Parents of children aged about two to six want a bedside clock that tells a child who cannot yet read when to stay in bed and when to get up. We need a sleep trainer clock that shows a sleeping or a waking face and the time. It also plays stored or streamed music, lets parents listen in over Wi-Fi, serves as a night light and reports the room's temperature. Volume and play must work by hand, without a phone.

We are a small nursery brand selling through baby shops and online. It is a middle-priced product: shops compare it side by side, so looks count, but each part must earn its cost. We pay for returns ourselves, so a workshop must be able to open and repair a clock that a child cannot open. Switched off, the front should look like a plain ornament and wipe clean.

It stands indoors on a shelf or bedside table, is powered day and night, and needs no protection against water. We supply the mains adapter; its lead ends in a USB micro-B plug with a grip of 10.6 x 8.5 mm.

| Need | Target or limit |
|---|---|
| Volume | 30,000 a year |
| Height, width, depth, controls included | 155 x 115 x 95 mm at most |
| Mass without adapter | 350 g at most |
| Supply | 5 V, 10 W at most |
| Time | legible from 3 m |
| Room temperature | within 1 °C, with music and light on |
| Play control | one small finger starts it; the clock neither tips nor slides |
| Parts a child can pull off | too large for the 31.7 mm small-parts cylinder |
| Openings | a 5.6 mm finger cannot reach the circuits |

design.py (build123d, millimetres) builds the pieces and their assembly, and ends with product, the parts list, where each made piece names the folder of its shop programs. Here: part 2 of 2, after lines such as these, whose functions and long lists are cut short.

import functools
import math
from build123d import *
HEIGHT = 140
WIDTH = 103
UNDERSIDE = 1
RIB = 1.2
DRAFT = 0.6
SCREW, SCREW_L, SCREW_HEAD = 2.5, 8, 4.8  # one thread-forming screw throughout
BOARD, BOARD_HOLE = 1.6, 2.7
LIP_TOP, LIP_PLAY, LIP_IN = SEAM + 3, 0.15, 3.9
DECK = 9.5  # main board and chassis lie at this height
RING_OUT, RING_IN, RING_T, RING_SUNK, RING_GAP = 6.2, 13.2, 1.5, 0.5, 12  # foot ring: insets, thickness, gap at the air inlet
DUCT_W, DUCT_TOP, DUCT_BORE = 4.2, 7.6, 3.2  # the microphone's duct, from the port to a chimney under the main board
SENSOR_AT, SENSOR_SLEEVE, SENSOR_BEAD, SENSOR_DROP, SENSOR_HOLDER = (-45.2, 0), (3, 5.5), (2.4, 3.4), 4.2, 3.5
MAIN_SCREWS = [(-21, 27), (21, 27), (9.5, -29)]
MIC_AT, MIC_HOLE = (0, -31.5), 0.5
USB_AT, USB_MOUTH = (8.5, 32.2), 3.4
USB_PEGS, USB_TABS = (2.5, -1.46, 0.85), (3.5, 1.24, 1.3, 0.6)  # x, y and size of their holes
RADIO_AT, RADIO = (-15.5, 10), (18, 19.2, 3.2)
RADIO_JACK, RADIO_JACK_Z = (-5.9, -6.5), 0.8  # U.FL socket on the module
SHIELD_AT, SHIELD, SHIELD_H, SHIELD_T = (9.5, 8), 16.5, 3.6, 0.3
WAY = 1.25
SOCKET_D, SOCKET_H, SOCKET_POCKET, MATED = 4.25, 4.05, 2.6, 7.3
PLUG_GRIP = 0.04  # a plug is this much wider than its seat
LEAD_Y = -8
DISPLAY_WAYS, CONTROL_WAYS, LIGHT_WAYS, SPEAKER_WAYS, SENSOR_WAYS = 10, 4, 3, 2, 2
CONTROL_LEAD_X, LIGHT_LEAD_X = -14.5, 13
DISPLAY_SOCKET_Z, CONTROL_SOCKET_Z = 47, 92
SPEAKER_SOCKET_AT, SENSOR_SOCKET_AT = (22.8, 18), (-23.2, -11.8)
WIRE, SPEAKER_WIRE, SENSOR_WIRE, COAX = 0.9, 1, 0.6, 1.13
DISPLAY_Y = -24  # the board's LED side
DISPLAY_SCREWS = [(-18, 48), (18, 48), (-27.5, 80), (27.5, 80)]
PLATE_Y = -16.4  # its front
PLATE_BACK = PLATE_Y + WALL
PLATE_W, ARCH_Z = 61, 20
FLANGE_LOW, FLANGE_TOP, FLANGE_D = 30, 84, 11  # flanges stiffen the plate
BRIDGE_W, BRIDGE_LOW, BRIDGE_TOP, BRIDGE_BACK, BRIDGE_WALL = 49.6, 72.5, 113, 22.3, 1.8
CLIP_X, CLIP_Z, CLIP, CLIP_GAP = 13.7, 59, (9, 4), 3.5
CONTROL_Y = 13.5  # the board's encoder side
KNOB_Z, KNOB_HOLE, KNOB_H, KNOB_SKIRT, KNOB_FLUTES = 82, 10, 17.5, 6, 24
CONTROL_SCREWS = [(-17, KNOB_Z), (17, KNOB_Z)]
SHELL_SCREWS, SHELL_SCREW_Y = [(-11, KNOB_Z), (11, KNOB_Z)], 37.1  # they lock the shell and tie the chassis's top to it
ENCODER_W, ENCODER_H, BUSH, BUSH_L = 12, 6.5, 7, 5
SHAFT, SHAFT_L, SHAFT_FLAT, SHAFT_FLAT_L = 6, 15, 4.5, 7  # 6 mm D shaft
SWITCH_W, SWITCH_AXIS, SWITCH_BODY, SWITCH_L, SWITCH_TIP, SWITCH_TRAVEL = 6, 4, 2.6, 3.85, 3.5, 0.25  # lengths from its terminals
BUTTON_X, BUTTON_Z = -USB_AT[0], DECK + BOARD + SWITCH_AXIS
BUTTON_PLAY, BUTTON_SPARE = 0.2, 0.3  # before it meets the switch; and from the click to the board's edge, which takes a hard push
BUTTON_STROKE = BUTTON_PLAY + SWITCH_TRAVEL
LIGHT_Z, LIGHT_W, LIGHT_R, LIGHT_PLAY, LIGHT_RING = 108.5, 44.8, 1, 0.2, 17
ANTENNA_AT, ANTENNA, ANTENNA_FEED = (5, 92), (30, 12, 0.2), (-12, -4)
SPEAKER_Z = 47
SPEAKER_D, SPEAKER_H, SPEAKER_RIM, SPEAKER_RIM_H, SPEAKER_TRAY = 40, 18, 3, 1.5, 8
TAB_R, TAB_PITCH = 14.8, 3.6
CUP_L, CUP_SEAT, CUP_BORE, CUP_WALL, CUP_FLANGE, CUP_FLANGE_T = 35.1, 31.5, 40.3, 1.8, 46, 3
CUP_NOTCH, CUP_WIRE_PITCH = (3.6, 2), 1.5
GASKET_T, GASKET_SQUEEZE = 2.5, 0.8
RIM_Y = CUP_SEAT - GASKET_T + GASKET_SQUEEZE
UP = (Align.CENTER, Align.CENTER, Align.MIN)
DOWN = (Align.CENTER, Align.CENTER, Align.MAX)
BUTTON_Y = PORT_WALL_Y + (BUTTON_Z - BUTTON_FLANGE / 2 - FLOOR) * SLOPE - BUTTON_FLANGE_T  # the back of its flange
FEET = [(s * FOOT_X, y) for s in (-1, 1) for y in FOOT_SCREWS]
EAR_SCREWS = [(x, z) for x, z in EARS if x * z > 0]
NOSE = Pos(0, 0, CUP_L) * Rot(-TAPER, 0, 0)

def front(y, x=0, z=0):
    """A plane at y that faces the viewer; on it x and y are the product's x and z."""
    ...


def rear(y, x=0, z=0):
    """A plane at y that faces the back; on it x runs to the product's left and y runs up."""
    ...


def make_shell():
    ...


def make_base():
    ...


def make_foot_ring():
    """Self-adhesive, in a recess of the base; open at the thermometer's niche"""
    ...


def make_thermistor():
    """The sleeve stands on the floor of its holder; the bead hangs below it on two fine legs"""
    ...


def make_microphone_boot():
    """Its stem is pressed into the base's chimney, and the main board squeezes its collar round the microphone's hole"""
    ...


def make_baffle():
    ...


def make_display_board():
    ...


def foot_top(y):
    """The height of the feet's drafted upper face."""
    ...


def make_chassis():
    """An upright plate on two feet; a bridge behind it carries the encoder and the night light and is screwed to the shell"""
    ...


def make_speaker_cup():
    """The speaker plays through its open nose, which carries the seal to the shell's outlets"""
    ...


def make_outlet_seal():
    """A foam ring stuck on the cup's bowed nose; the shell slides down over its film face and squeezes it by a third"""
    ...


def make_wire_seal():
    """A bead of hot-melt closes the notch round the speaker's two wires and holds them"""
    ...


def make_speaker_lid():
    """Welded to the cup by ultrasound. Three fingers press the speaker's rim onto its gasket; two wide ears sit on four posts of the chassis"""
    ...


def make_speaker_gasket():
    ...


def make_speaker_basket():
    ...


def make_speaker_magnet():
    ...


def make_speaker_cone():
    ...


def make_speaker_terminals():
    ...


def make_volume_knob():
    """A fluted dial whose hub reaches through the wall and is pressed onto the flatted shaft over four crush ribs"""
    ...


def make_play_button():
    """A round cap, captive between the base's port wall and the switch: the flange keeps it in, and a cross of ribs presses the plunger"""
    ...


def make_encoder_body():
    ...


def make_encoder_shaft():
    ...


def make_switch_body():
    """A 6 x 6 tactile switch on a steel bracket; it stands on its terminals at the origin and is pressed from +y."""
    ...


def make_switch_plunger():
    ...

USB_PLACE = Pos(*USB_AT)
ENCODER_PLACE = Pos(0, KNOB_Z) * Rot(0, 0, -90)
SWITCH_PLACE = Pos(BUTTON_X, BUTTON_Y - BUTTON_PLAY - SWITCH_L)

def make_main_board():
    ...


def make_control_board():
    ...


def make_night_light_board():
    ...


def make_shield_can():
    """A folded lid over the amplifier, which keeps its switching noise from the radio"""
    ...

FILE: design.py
def make_radio_module():
    with BuildPart() as module:
        with Locations((0, 0, RADIO_JACK_Z)):
            Box(RADIO[0] - 2.2, RADIO[1] - 1.7, RADIO[2] - RADIO_JACK_Z, align=UP)  # its own shield
            with Locations((RADIO_JACK[0] - 1, RADIO_JACK[1] - 1)):
                Box(7, 7, RADIO[2], align=UP, mode=Mode.SUBTRACT)
            with Locations(RADIO_JACK):
                Box(2.6, 2.6, 0.35, align=UP)
                Cylinder(1, 1.25, align=UP)
        Box(RADIO[0], RADIO[1], RADIO_JACK_Z, align=UP)
    return module.part


def make_antenna_plug():
    with BuildPart() as plug:
        with Locations((0, 0, 0.35)):
            Cylinder(1.4, 2.1, align=UP)
            Cylinder(1 - PLUG_GRIP / 2, 0.9, align=UP, mode=Mode.SUBTRACT)
        with Locations(front(-1, z=1.75)):
            Cylinder(0.7, 3, align=UP)  # the ferrule
    return plug.part


def make_antenna():
    with BuildPart() as antenna:
        with BuildSketch():
            RectangleRounded(*ANTENNA[:2], 1)
        extrude(amount=ANTENNA[2])
        with Locations(ANTENNA_FEED):
            Box(2.5, 2.5, 1.4, align=UP)  # the soldered feed
    return antenna.part


def make_usb_socket():
    """USB micro-B: a mouth of 6.9 x 1.85 round the tongue."""
    mouth = [(-3.45, 2.2), (-3.45, 1.1), (-2.7, 0.35), (2.7, 0.35), (3.45, 1.1), (3.45, 2.2)]
    with BuildPart() as socket:
        with Locations((0, USB_MOUTH)):
            Box(7.5, 5.3, 2.5, align=(Align.CENTER, Align.MAX, Align.MIN))
        with BuildSketch(front(USB_MOUTH)):
            Polygon(*mouth, align=None)
            with Locations((0, 1.55)):
                Rectangle(4.5, 0.6, mode=Mode.SUBTRACT)
        extrude(amount=3.6, mode=Mode.SUBTRACT)
        with Locations((0, USB_PEGS[1])), GridLocations(2 * USB_PEGS[0], 0, 2, 1):
            Cylinder(0.3, 1.2, align=DOWN)
        with Locations((0, USB_TABS[1])), GridLocations(2 * USB_TABS[0], 0, 2, 1):
            Box(0.3, 0.8, 1.2, align=DOWN)
    return socket.part


def plug_nose(ways, more=0):
    """The plug's section, with the key that lets it in one way only."""
    with BuildSketch() as nose:
        Rectangle(WAY * (ways + 1) + more, 2.4)
        with Locations((0, 1.2)):
            Rectangle(1.6, 0.8)
    return nose.sketch


def make_socket(ways):
    with BuildPart() as socket:
        Box(WAY * (ways - 1) + 4.5, SOCKET_D, SOCKET_H, align=UP)
        extrude(Pos(0, 0, SOCKET_H) * plug_nose(ways), amount=-SOCKET_POCKET, mode=Mode.SUBTRACT)
        with Locations((0, -SOCKET_D / 2)), GridLocations(WAY, 0, ways, 1):
            Box(0.3, 1.4, 0.2, align=UP)  # solder tails
    return socket.part


def make_plug(ways):
    with BuildPart() as plug:
        extrude(Pos(0, 0, SOCKET_H) * plug_nose(ways, PLUG_GRIP), amount=-SOCKET_POCKET)
        with Locations((0, 0, SOCKET_H)):
            Box(WAY * (ways + 1) + PLUG_GRIP, 3.2, MATED - SOCKET_H, align=UP)
            with Locations((0, 1.6, 0.6)):
                Box(2.2, 1.2, MATED - SOCKET_H - 0.6, align=UP)  # the latch's thumb piece
    return plug.part


def make_screw():
    with BuildPart() as screw:
        with BuildSketch(Plane.XZ):
            r, head = SCREW / 2, SCREW_HEAD / 2
            Polygon((0, -SCREW_L), (0.25, -SCREW_L), (r, 2 - SCREW_L), (r, 0), (head, 0), (head, 1.2), (head - 0.75, 2.05), (0, 2.05), align=None)
        revolve(axis=Axis.Z)
        with Locations((0, 0, 1)), PolarLocations(0, 2, angular_range=180):
            Box(2.4, 0.55, 2, align=UP, mode=Mode.SUBTRACT)
    return screw.part


if __name__ == "__main__":
    FLIP = Rot(180, 0, 0)
    main = Pos(0, 0, DECK)
    on_main = main * Pos(0, 0, BOARD)
    display = front(DISPLAY_Y + BOARD).location
    control = rear(CONTROL_Y - BOARD).location
    light = Pos(0, 0, LIGHT_Z)
    box = rear(0, z=SPEAKER_Z).location
    speaker = box * Pos(0, 0, RIM_Y)
    encoder = control * Pos(0, 0, BOARD + ENCODER_H) * ENCODER_PLACE
    switch = on_main * SWITCH_PLACE
    jack = on_main * Pos(*RADIO_AT) * Pos(*RADIO_JACK, RADIO_JACK_Z)
    cheek = Pos(-BRIDGE_W / 2, PLATE_Y) * Rot(0, 0, -DRAFT)
    antenna = cheek * Plane((0, ANTENNA_AT[0] - PLATE_Y, ANTENNA_AT[1]), x_dir=(0, 1, 0), z_dir=(-1, 0, 0)).location
    display_ends = [on_main * Pos(0, LEAD_Y), display * Pos(0, DISPLAY_SOCKET_Z) * FLIP]
    control_ends = [on_main * Pos(CONTROL_LEAD_X, LEAD_Y), control * Pos(-CONTROL_LEAD_X, CONTROL_SOCKET_Z) * Rot(0, 180, 0)]
    light_ends = [on_main * Pos(LIGHT_LEAD_X, LEAD_Y), light * Pos(LIGHT_LEAD_X, LEAD_Y) * FLIP]
    speaker_end = on_main * Pos(*SPEAKER_SOCKET_AT) * Rot(0, 0, -90)
    sensor_end = on_main * Pos(*SENSOR_SOCKET_AT)
    screw = make_screw()
    socket = {n: make_socket(n) for n in (DISPLAY_WAYS, CONTROL_WAYS, LIGHT_WAYS, SPEAKER_WAYS, SENSOR_WAYS)}
    plug = {n: make_plug(n) for n in socket}

    assembly = Compound(children=[
        make_shell(),  # Shell-1
        make_base(),  # Base-1
        Pos(0, 0, UNDERSIDE + RING_SUNK - RING_T) * make_foot_ring(),  # Foot ring-1
        Pos(*SENSOR_AT, LIP_TOP) * make_thermistor(),  # Thermistor-1
        Pos(*MIC_AT, DUCT_TOP) * make_microphone_boot(),  # Microphone boot-1
        make_chassis(),  # Chassis-1
        make_baffle(),  # Baffle-1
        display * make_display_board(),  # Display board-1
        main * make_main_board(),  # Main board-1
        control * make_control_board(),  # Control board-1
        light * make_night_light_board(),  # Night-light board-1
        on_main * Pos(*SHIELD_AT) * make_shield_can(),  # Shield can-1
        on_main * Pos(*RADIO_AT) * make_radio_module(),  # Radio module-1
        on_main * USB_PLACE * make_usb_socket(),  # USB socket-1
        jack * make_antenna_plug(),  # Antenna plug-1
        antenna * make_antenna(),  # Antenna-1
        box * make_speaker_cup(),  # Speaker cup-1
        box * make_speaker_lid(),  # Speaker lid-1
        box * Pos(0, 0, CUP_SEAT - GASKET_T) * make_speaker_gasket(),  # Speaker gasket-1
        box * NOSE * make_outlet_seal(),  # Outlet seal-1
        box * make_wire_seal(),  # Wire seal-1
        speaker * make_speaker_basket(),  # Speaker basket-1
        speaker * make_speaker_magnet(),  # Speaker magnet-1
        speaker * make_speaker_cone(),  # Speaker cone-1
        speaker * make_speaker_terminals(),  # Speaker terminals-1
        encoder * make_encoder_body(),  # Encoder body-1
        encoder * make_encoder_shaft(),  # Encoder shaft-1
        encoder * Pos(0, 0, SHAFT_L - SHAFT_FLAT_L) * make_volume_knob(),  # Volume knob-1
        switch * make_switch_body(),  # Switch body-1
        switch * make_switch_plunger(),  # Switch plunger-1
        rear(BUTTON_Y, BUTTON_X, BUTTON_Z).location * make_play_button(),  # Play button-1
        *[place * socket[DISPLAY_WAYS] for place in display_ends],  # Display socket
        *[place * plug[DISPLAY_WAYS] for place in display_ends],  # Display plug
        *[place * socket[CONTROL_WAYS] for place in control_ends],  # Control socket
        *[place * plug[CONTROL_WAYS] for place in control_ends],  # Control plug
        *[place * socket[LIGHT_WAYS] for place in light_ends],  # Night-light socket
        *[place * plug[LIGHT_WAYS] for place in light_ends],  # Night-light plug
        speaker_end * socket[SPEAKER_WAYS],  # Speaker socket-1
        speaker_end * plug[SPEAKER_WAYS],  # Speaker plug-1
        sensor_end * socket[SENSOR_WAYS],  # Thermistor socket-1
        sensor_end * plug[SENSOR_WAYS],  # Thermistor plug-1
        *[control * Pos(x, z) * FLIP * screw for x, z in CONTROL_SCREWS],  # Screw
        *[display * Pos(x, z, BOARD + RIB) * screw for x, z in DISPLAY_SCREWS],  # Screw
        *[on_main * Pos(x, y) * screw for x, y in MAIN_SCREWS],  # Screw
        *[Pos(x, y, foot_top(y)) * screw for x, y in FEET],  # Screw
        *[box * Pos(x, y) * screw for x, y in EAR_SCREWS],  # Screw
        *[rear(SHELL_SCREW_Y, x, z).location * screw for x, z in SHELL_SCREWS],  # Screw
    ])

    numbers = iter(range(1, 100))
    control_screws, display_screws, main_screws, foot_screws, ear_screws, shell_screws = (
        [f"Screw-{next(numbers)}" for _ in places] for places in (CONTROL_SCREWS, DISPLAY_SCREWS, MAIN_SCREWS, FEET, EAR_SCREWS, SHELL_SCREWS))
    ABOVE, BELOW, BEFORE, BEHIND, RIGHT = [0, 0, 1], [0, 0, -1], [0, -1, 0], [0, 1, 0], [1, 0, 0]
    PLUG_TOP, CLIPPED = DECK + BOARD + MATED, PLATE_BACK + CLIP_GAP / 2

    def lead(x, colours, way):
        """Wires side by side, from a plug on the main board along the points y, z, direction."""
        way = [(LEAD_Y, PLUG_TOP, ABOVE), *way]
        return [{"d": WIRE, "finish": f"{colour} plastic", "through": [["frame", [x + WAY * (k - (len(colours) - 1) / 2), y, z], to] for y, z, to in way]} for k, colour in enumerate(colours)]

    def speaker_wire(s, colour):
        tab = (speaker * Pos(-TAB_R, s * TAB_PITCH / 2, -SPEAKER_TRAY - 1)).position
        z, y, out = SPEAKER_Z + s * CUP_WIRE_PITCH / 2, CUP_NOTCH[1] / 2, CUP_FLANGE / 2
        points = [(list(tab), BEFORE), ([out - 10.5, y + 5, z], BEFORE), ([out - 5.5, y, z], RIGHT), ([out + 2.5, y, z], RIGHT), ([out + 7.5, y + 5, z], BEHIND),
                  ([SPEAKER_SOCKET_AT[0] + 1, SPEAKER_SOCKET_AT[1] + s * WAY / 2, PLUG_TOP + 8], BELOW), ([SPEAKER_SOCKET_AT[0], SPEAKER_SOCKET_AT[1] + s * WAY / 2, PLUG_TOP], BELOW)]
        return {"d": SPEAKER_WIRE, "finish": f"{colour} plastic", "through": [["frame", at, to] for at, to in points]}

    def sensor_wire(s):
        (x, y), (u, v), apart = SENSOR_AT, SENSOR_SOCKET_AT, s * WAY / 2
        points = [([x, y + apart, LIP_TOP + SENSOR_SLEEVE[1]], ABOVE), ([-PLATE_W / 2 - 1, 5 + apart, FLANGE_LOW], RIGHT), ([u - 1 + apart, -4, FLANGE_LOW], BEFORE), ([u + apart, v, PLUG_TOP], BELOW)]
        return {"d": SENSOR_WIRE, "finish": "black plastic", "through": [["frame", at, to] for at, to in points]}

    ferrule = (jack * Pos(0, -4, 1.75)).position
    feed = (antenna * Pos(ANTENNA_FEED[0], ANTENNA_FEED[1], 0.8)).position
    through_clip = [(LEAD_Y + 1, CLIP_Z - 28, ABOVE), (CLIPPED, CLIP_Z - 4, ABOVE), (CLIPPED, CLIP_Z + 4, ABOVE)]
    SPEAKER_NAME = "full-range loudspeaker 40 x 18, round, 4 ohm, 3 W"
    ENCODER_NAME = "rotary encoder 11 mm, 20 detents, 20 pulses, shaft 15"
    SWITCH_NAME = "tactile switch 6 x 6, side-acting, through-hole, PTS645VM39, 1.6 N"
    LEADS = {"Display": DISPLAY_WAYS, "Control": CONTROL_WAYS, "Night-light": LIGHT_WAYS, "Speaker": SPEAKER_WAYS, "Thermistor": SENSOR_WAYS}
    speaker_parts = ["Speaker basket-1", "Speaker magnet-1", "Speaker cone-1", "Speaker terminals-1"]
    on_main_board = ["Radio module-1", "USB socket-1", "Shield can-1", *[f"{name} socket-1" for name in LEADS]]

    product = {
        "name": "Sleep trainer clock",
        "yearly": 30000,
        "pieces": {
            "Shell": {"folder": "shell", "material": "PC", "finish": "#3a9bb4 translucent plastic"},
            "Base": {"folder": "base", "material": "ABS", "finish": "#d3d8d6 plastic"},
            "Foot ring": {"folder": "foot_ring", "material": "rubber EPDM", "finish": "grey rubber"},
            "Microphone boot": {"folder": "microphone_boot", "material": "silicone", "finish": "black rubber"},
            "Chassis": {"folder": "chassis", "material": "ABS", "finish": "white plastic"},
            "Baffle": {"folder": "baffle", "material": "ABS", "finish": "#e4e6e6 plastic"},
            "Speaker cup": {"folder": "speaker_cup", "material": "ABS", "finish": "white plastic"},
            "Speaker lid": {"folder": "speaker_lid", "material": "ABS", "finish": "white plastic"},
            "Speaker gasket": {"folder": "speaker_gasket", "material": "foam", "finish": "black foam"},
            "Outlet seal": {"folder": "outlet_seal", "material": "foam", "finish": "black foam"},
            "Volume knob": {"folder": "volume_knob", "material": "ABS", "finish": "#d3d8d6 plastic"},
            "Play button": {"folder": "play_button", "material": "ABS", "finish": "#d3d8d6 plastic"},
            "Shield can": {"folder": "shield_can", "material": "steel DC01", "finish": "tin"},
            "Main board": {"folder": "main_board", "material": "FR4", "finish": "green"},
            "Display board": {"folder": "display_board", "material": "FR4", "finish": "white"},
            "Control board": {"folder": "control_board", "material": "FR4", "finish": "green"},
            "Night-light board": {"folder": "night_light_board", "material": "FR4", "finish": "white"},
            "Radio module": {"bought": "Wi-Fi and Bluetooth module ESP32-WROOM-32UE, 3.3 V, 0.8 W", "material": "FR4 under a steel shield", "finish": "nickel", "grams": 2.3},
            "USB socket": {"bought": "USB micro-B socket, through-hole tabs, 5 V, 1.8 A", "material": "stainless steel 304", "finish": "nickel", "grams": 0.3},
            "Thermistor": {"bought": "NTC thermistor 10k 1%, epoxy bead on sleeved leads", "material": "epoxy", "finish": "black plastic", "grams": 0.1},
            "Wire seal": {"bought": "hot-melt sealant, one bead", "material": "hot-melt polyamide", "finish": "amber plastic", "grams": 0.06},
            "Antenna": {"bought": "self-adhesive flexible antenna 30 x 12, 2.4 GHz", "material": "polyimide", "finish": "black plastic", "grams": 0.3},
            "Antenna plug": {"bought": "U.FL plug for 1.13 mm coaxial lead", "material": "phosphor bronze", "finish": "gold", "grams": 0.05},
            "Speaker basket": {"bought": SPEAKER_NAME, "material": "zinc steel", "finish": "zinc steel", "grams": 24},
            "Speaker magnet": {"bought": SPEAKER_NAME, "material": "hard ferrite", "finish": "black ferrite", "grams": 11},
            "Speaker cone": {"bought": SPEAKER_NAME, "material": "paper", "finish": "black paper", "grams": 0.6},
            "Speaker terminals": {"bought": SPEAKER_NAME, "material": "tinned brass on fibre board", "finish": "tin", "grams": 0.2},
            "Encoder body": {"bought": ENCODER_NAME, "material": "zinc steel", "finish": "zinc steel", "grams": 4},
            "Encoder shaft": {"bought": ENCODER_NAME, "material": "aluminium", "finish": "aluminium", "grams": 1.05},
            "Switch body": {"bought": SWITCH_NAME, "material": "pa6", "finish": "black plastic", "grams": 0.5},
            "Switch plunger": {"bought": SWITCH_NAME, "material": "pom", "finish": "grey plastic", "grams": 0.03},
            **{f"{name} socket": {"bought": f"JST GH socket, {n} ways, top entry, 1 A", "material": "PA6-GF30", "finish": "#e8e0c8 plastic", "grams": 0.04 * n + 0.1} for name, n in LEADS.items()},
            **{f"{name} plug": {"bought": f"JST GH plug, {n} ways, crimped, 1 A", "material": "PBT", "finish": "white plastic", "grams": 0.03 * n + 0.05} for name, n in LEADS.items()},
            "Screw": {"bought": f"TAPPING {SCREW}x{SCREW_L}"},
        },
        "bodies": {"frame": [], "knob": ["Volume knob-1", "Encoder shaft-1"], "button": ["Play button-1"], "plunger": ["Switch plunger-1"]},
        "joins": [
            *[[part, "Main board-1", "solder"] for part in (*on_main_board, "Switch body-1")],
            ["Display socket-2", "Display board-1", "solder"],
            ["Night-light socket-2", "Night-light board-1", "solder"],
            *[[part, "Control board-1", "solder"] for part in ("Control socket-2", "Encoder body-1")],
            *[[f"{name} plug-{k}", f"{name} socket-{k}", "press"] for name in LEADS for k in ((1,) if name in ("Speaker", "Thermistor") else (1, 2))],
            ["Antenna plug-1", "Radio module-1", "press"],
            # Antenna, foam rings and foot ring are self-adhesive.
            ["Antenna-1", "Chassis-1", "glue"],
            ["Speaker gasket-1", "Speaker cup-1", "glue"],
            ["Outlet seal-1", "Speaker cup-1", "glue"],
            ["Foot ring-1", "Base-1", "glue"],
            ["Speaker lid-1", "Speaker cup-1", "weld"],
            ["Wire seal-1", "Speaker cup-1", "glue"],
            ["Thermistor-1", "Base-1", "glue"],
            ["Shell-1", "Base-1", "snap"],
            ["Microphone boot-1", "Base-1", "press"],
            ["Volume knob-1", "Encoder shaft-1", "press"],
        ],
        "joints": [
            # The encoder turns without end, and its own detents hold it.
            {"name": "volume", "type": "hinge", "on": "frame", "moves": "knob", "at": [0, CONTROL_Y + ENCODER_H, KNOB_Z], "axis": BEFORE},
            {"name": "play", "type": "slide", "on": "frame", "moves": "button", "at": [BUTTON_X, BUTTON_Y, BUTTON_Z], "axis": BEFORE, "range": [0, BUTTON_STROKE]},
            {"name": "switch", "type": "slide", "on": "frame", "moves": "plunger", "at": [BUTTON_X, BUTTON_Y - BUTTON_PLAY, BUTTON_Z], "axis": BEFORE, "range": [0, SWITCH_TRAVEL]},
        ],
        "stops": [
            {"joint": "play", "at": 0, "between": ["Play button-1", "Base-1"]},
            {"joint": "play", "at": BUTTON_STROKE, "between": ["Play button-1", "Switch plunger-1"]},  # the switch bottoms
        ],
        "followers": [{"joint": "switch", "between": ["Switch plunger-1", "Play button-1"], "toward": -1}],
        # Supply: 5 V, 2 A from a USB adapter at the micro-B socket, through a 2 A resettable fuse and past a surge diode.
        #   The adapter and its lead are sold with the clock and are not drawn
        #   5 V rail: amplifier 0.7 A, display 0.5 A, night light 0.2 A, step-down converter 0.26 A; 1.7 A at most.
        #   3.3 V rail, 0.35 A from the converter: radio module, flash, clock, microphone, temperature sensors, control board.
        # Display lead: 5 V on three wires, ground on four, I2C and shutdown, to the two LED drivers.
        # Control lead: 3.3 V, ground, encoder A and B, to inputs of the radio module.
        # Night-light lead: 5 V, dimming pulse, ground, to the LEDs' transistor.
        # Speaker pair: from the class D amplifier, 0.9 A. Coaxial lead: radio module to antenna.
        # Thermistor pair: to a divider on an analogue input. A second sensor on the main board reads the clock's own warmth, for correction.
        # Play switch and microphone sit on the main board. There is no motor, brake or stop button.
        "cables": [
            *lead(0, ["red"] + ["grey"] * (DISPLAY_WAYS - 1), [(LEAD_Y + 2.5, DISPLAY_SOCKET_Z - 9, ABOVE), (DISPLAY_Y + BOARD + MATED, DISPLAY_SOCKET_Z, BEFORE)]),
            *lead(CONTROL_LEAD_X, ["red", "black", "yellow", "green"], [*through_clip, (0, CONTROL_SOCKET_Z, BEHIND), (CONTROL_Y - BOARD - MATED, CONTROL_SOCKET_Z, BEHIND)]),
            *lead(LIGHT_LEAD_X, ["red", "white", "black"], [*through_clip, (LEAD_Y + 4, KNOB_Z + 5, ABOVE), (LEAD_Y, LIGHT_Z - MATED, ABOVE)]),
            # The speaker's wires are soldered to its tabs before the box is closed; antenna and thermistor come with their leads and plugs.
            speaker_wire(1, "red"),
            speaker_wire(-1, "black"),
            sensor_wire(1),
            sensor_wire(-1),
            {"d": COAX, "finish": "grey plastic", "through": [
                ["frame", list(ferrule), BEFORE], ["frame", [ferrule.X, LEAD_Y - 1, ARCH_Z + 2], ABOVE], ["frame", [ferrule.X, LEAD_Y - 1, SPEAKER_Z + 6], ABOVE],
                ["frame", [feed.X - 0.6, feed.Y, BRIDGE_LOW], ABOVE], ["frame", [feed.X, feed.Y, feed.Z - 1.25], ABOVE]]},
        ],
        "order": [
            {"group": "speaker box", "steps": [
                {"put": ["Speaker cup-1"]},
                {"put": ["Speaker gasket-1"], "from": BEFORE, "travel": 40},
                {"put": speaker_parts, "from": BEFORE, "travel": 40},
                {"put": ["Speaker lid-1"], "from": BEFORE, "travel": 35},
                {"put": ["Wire seal-1"], "in_place": "poured"},
                {"put": ["Outlet seal-1"], "from": BEHIND, "travel": 10}]},
            {"group": "main board", "steps": [
                {"put": ["Main board-1"]},
                {"put": on_main_board, "from": ABOVE, "travel": 10},
                {"put": ["Switch body-1", "Switch plunger-1"], "from": ABOVE, "travel": 15}]},
            {"group": "control board", "steps": [
                {"put": ["Control board-1"]},
                {"put": ["Control socket-2"], "from": BEFORE, "travel": 10},
                {"put": ["Encoder body-1", "Encoder shaft-1"], "from": BEHIND, "travel": 10}]},
            {"group": "night light", "steps": [
                {"put": ["Night-light board-1"]},
                {"put": ["Night-light socket-2"], "from": BELOW, "travel": 10},
                {"put": ["Night-light plug-2"], "from": BELOW, "travel": 10}]},
            {"group": "display", "steps": [
                {"put": ["Display board-1"]},
                {"put": ["Display socket-2"], "from": BEHIND, "travel": 10},
                {"put": ["Baffle-1"], "from": BEFORE, "travel": 10}]},
            {"group": "core", "steps": [
                {"put": ["Chassis-1"]},
                {"put": ["@control board"], "from": BEFORE, "travel": 65},
                {"put": control_screws, "from": BEFORE, "travel": 45},
                {"put": ["Control plug-2"], "from": BEFORE, "travel": 40},
                {"put": ["@night light"], "from": BEFORE, "travel": 50},
                {"put": ["Antenna-1"], "from": [-1, 0, 0], "travel": 20},
                {"put": ["@display"], "from": BEFORE, "travel": 15},
                {"put": display_screws, "from": BEFORE, "travel": 25},
                {"put": ["Display plug-2"], "from": BEHIND, "travel": 60}]},
            {"put": ["Base-1"]},
            {"put": ["Microphone boot-1"], "from": ABOVE, "travel": 25},
            {"put": ["Thermistor-1"], "from": ABOVE, "travel": 25},
            {"put": ["Play button-1"], "path": [[0, -10, 0], [0, 0, 25]]},
            # The board comes down a little forward of its place; slid back, it enters the supply window and shuts the button in.
            {"put": ["@main board"], "path": [[0, 0, 0.6], [0, -1, 0], [0, 0, 25]]},
            {"put": main_screws, "from": ABOVE, "travel": 25},
            {"put": ["@core"], "from": ABOVE, "travel": 30},
            {"put": foot_screws, "from": ABOVE, "travel": 120},
            {"put": ["Display plug-1", "Control plug-1", "Night-light plug-1", "Thermistor plug-1"], "path": [[0, 0, 12], [0, 55, 0]]},
            {"put": ["Antenna plug-1"], "path": [[0, 0, 12], [0, 45, 0]]},
            {"put": ["@speaker box"], "from": BEHIND, "travel": 50},
            {"put": ear_screws, "from": BEHIND, "travel": 55},
            {"put": ["Speaker plug-1"], "path": [[0, 0, 6], [0, 30, 0]]},
            {"put": ["Shell-1"], "from": ABOVE, "travel": 125},
            {"put": shell_screws, "from": BEHIND, "travel": 15},
            {"put": ["Volume knob-1"], "from": BEHIND, "travel": 20},
            {"put": ["Foot ring-1"], "from": BELOW, "travel": 10},
        ],
        "show": [
            {"light": True, "seconds": 1.5},
            {"move": {"play": BUTTON_STROKE}, "seconds": 0.5},
            {"move": {"play": 0}, "seconds": 0.5},
            {"move": {"volume": 360}, "seconds": 2},
            {"move": {"volume": 180}, "seconds": 1.5},
        ],
        # The mass is an estimate
        "spec": {"size": [WIDTH, None, HEIGHT], "grams": 310, "volts": 5, "watts": 10},
    }
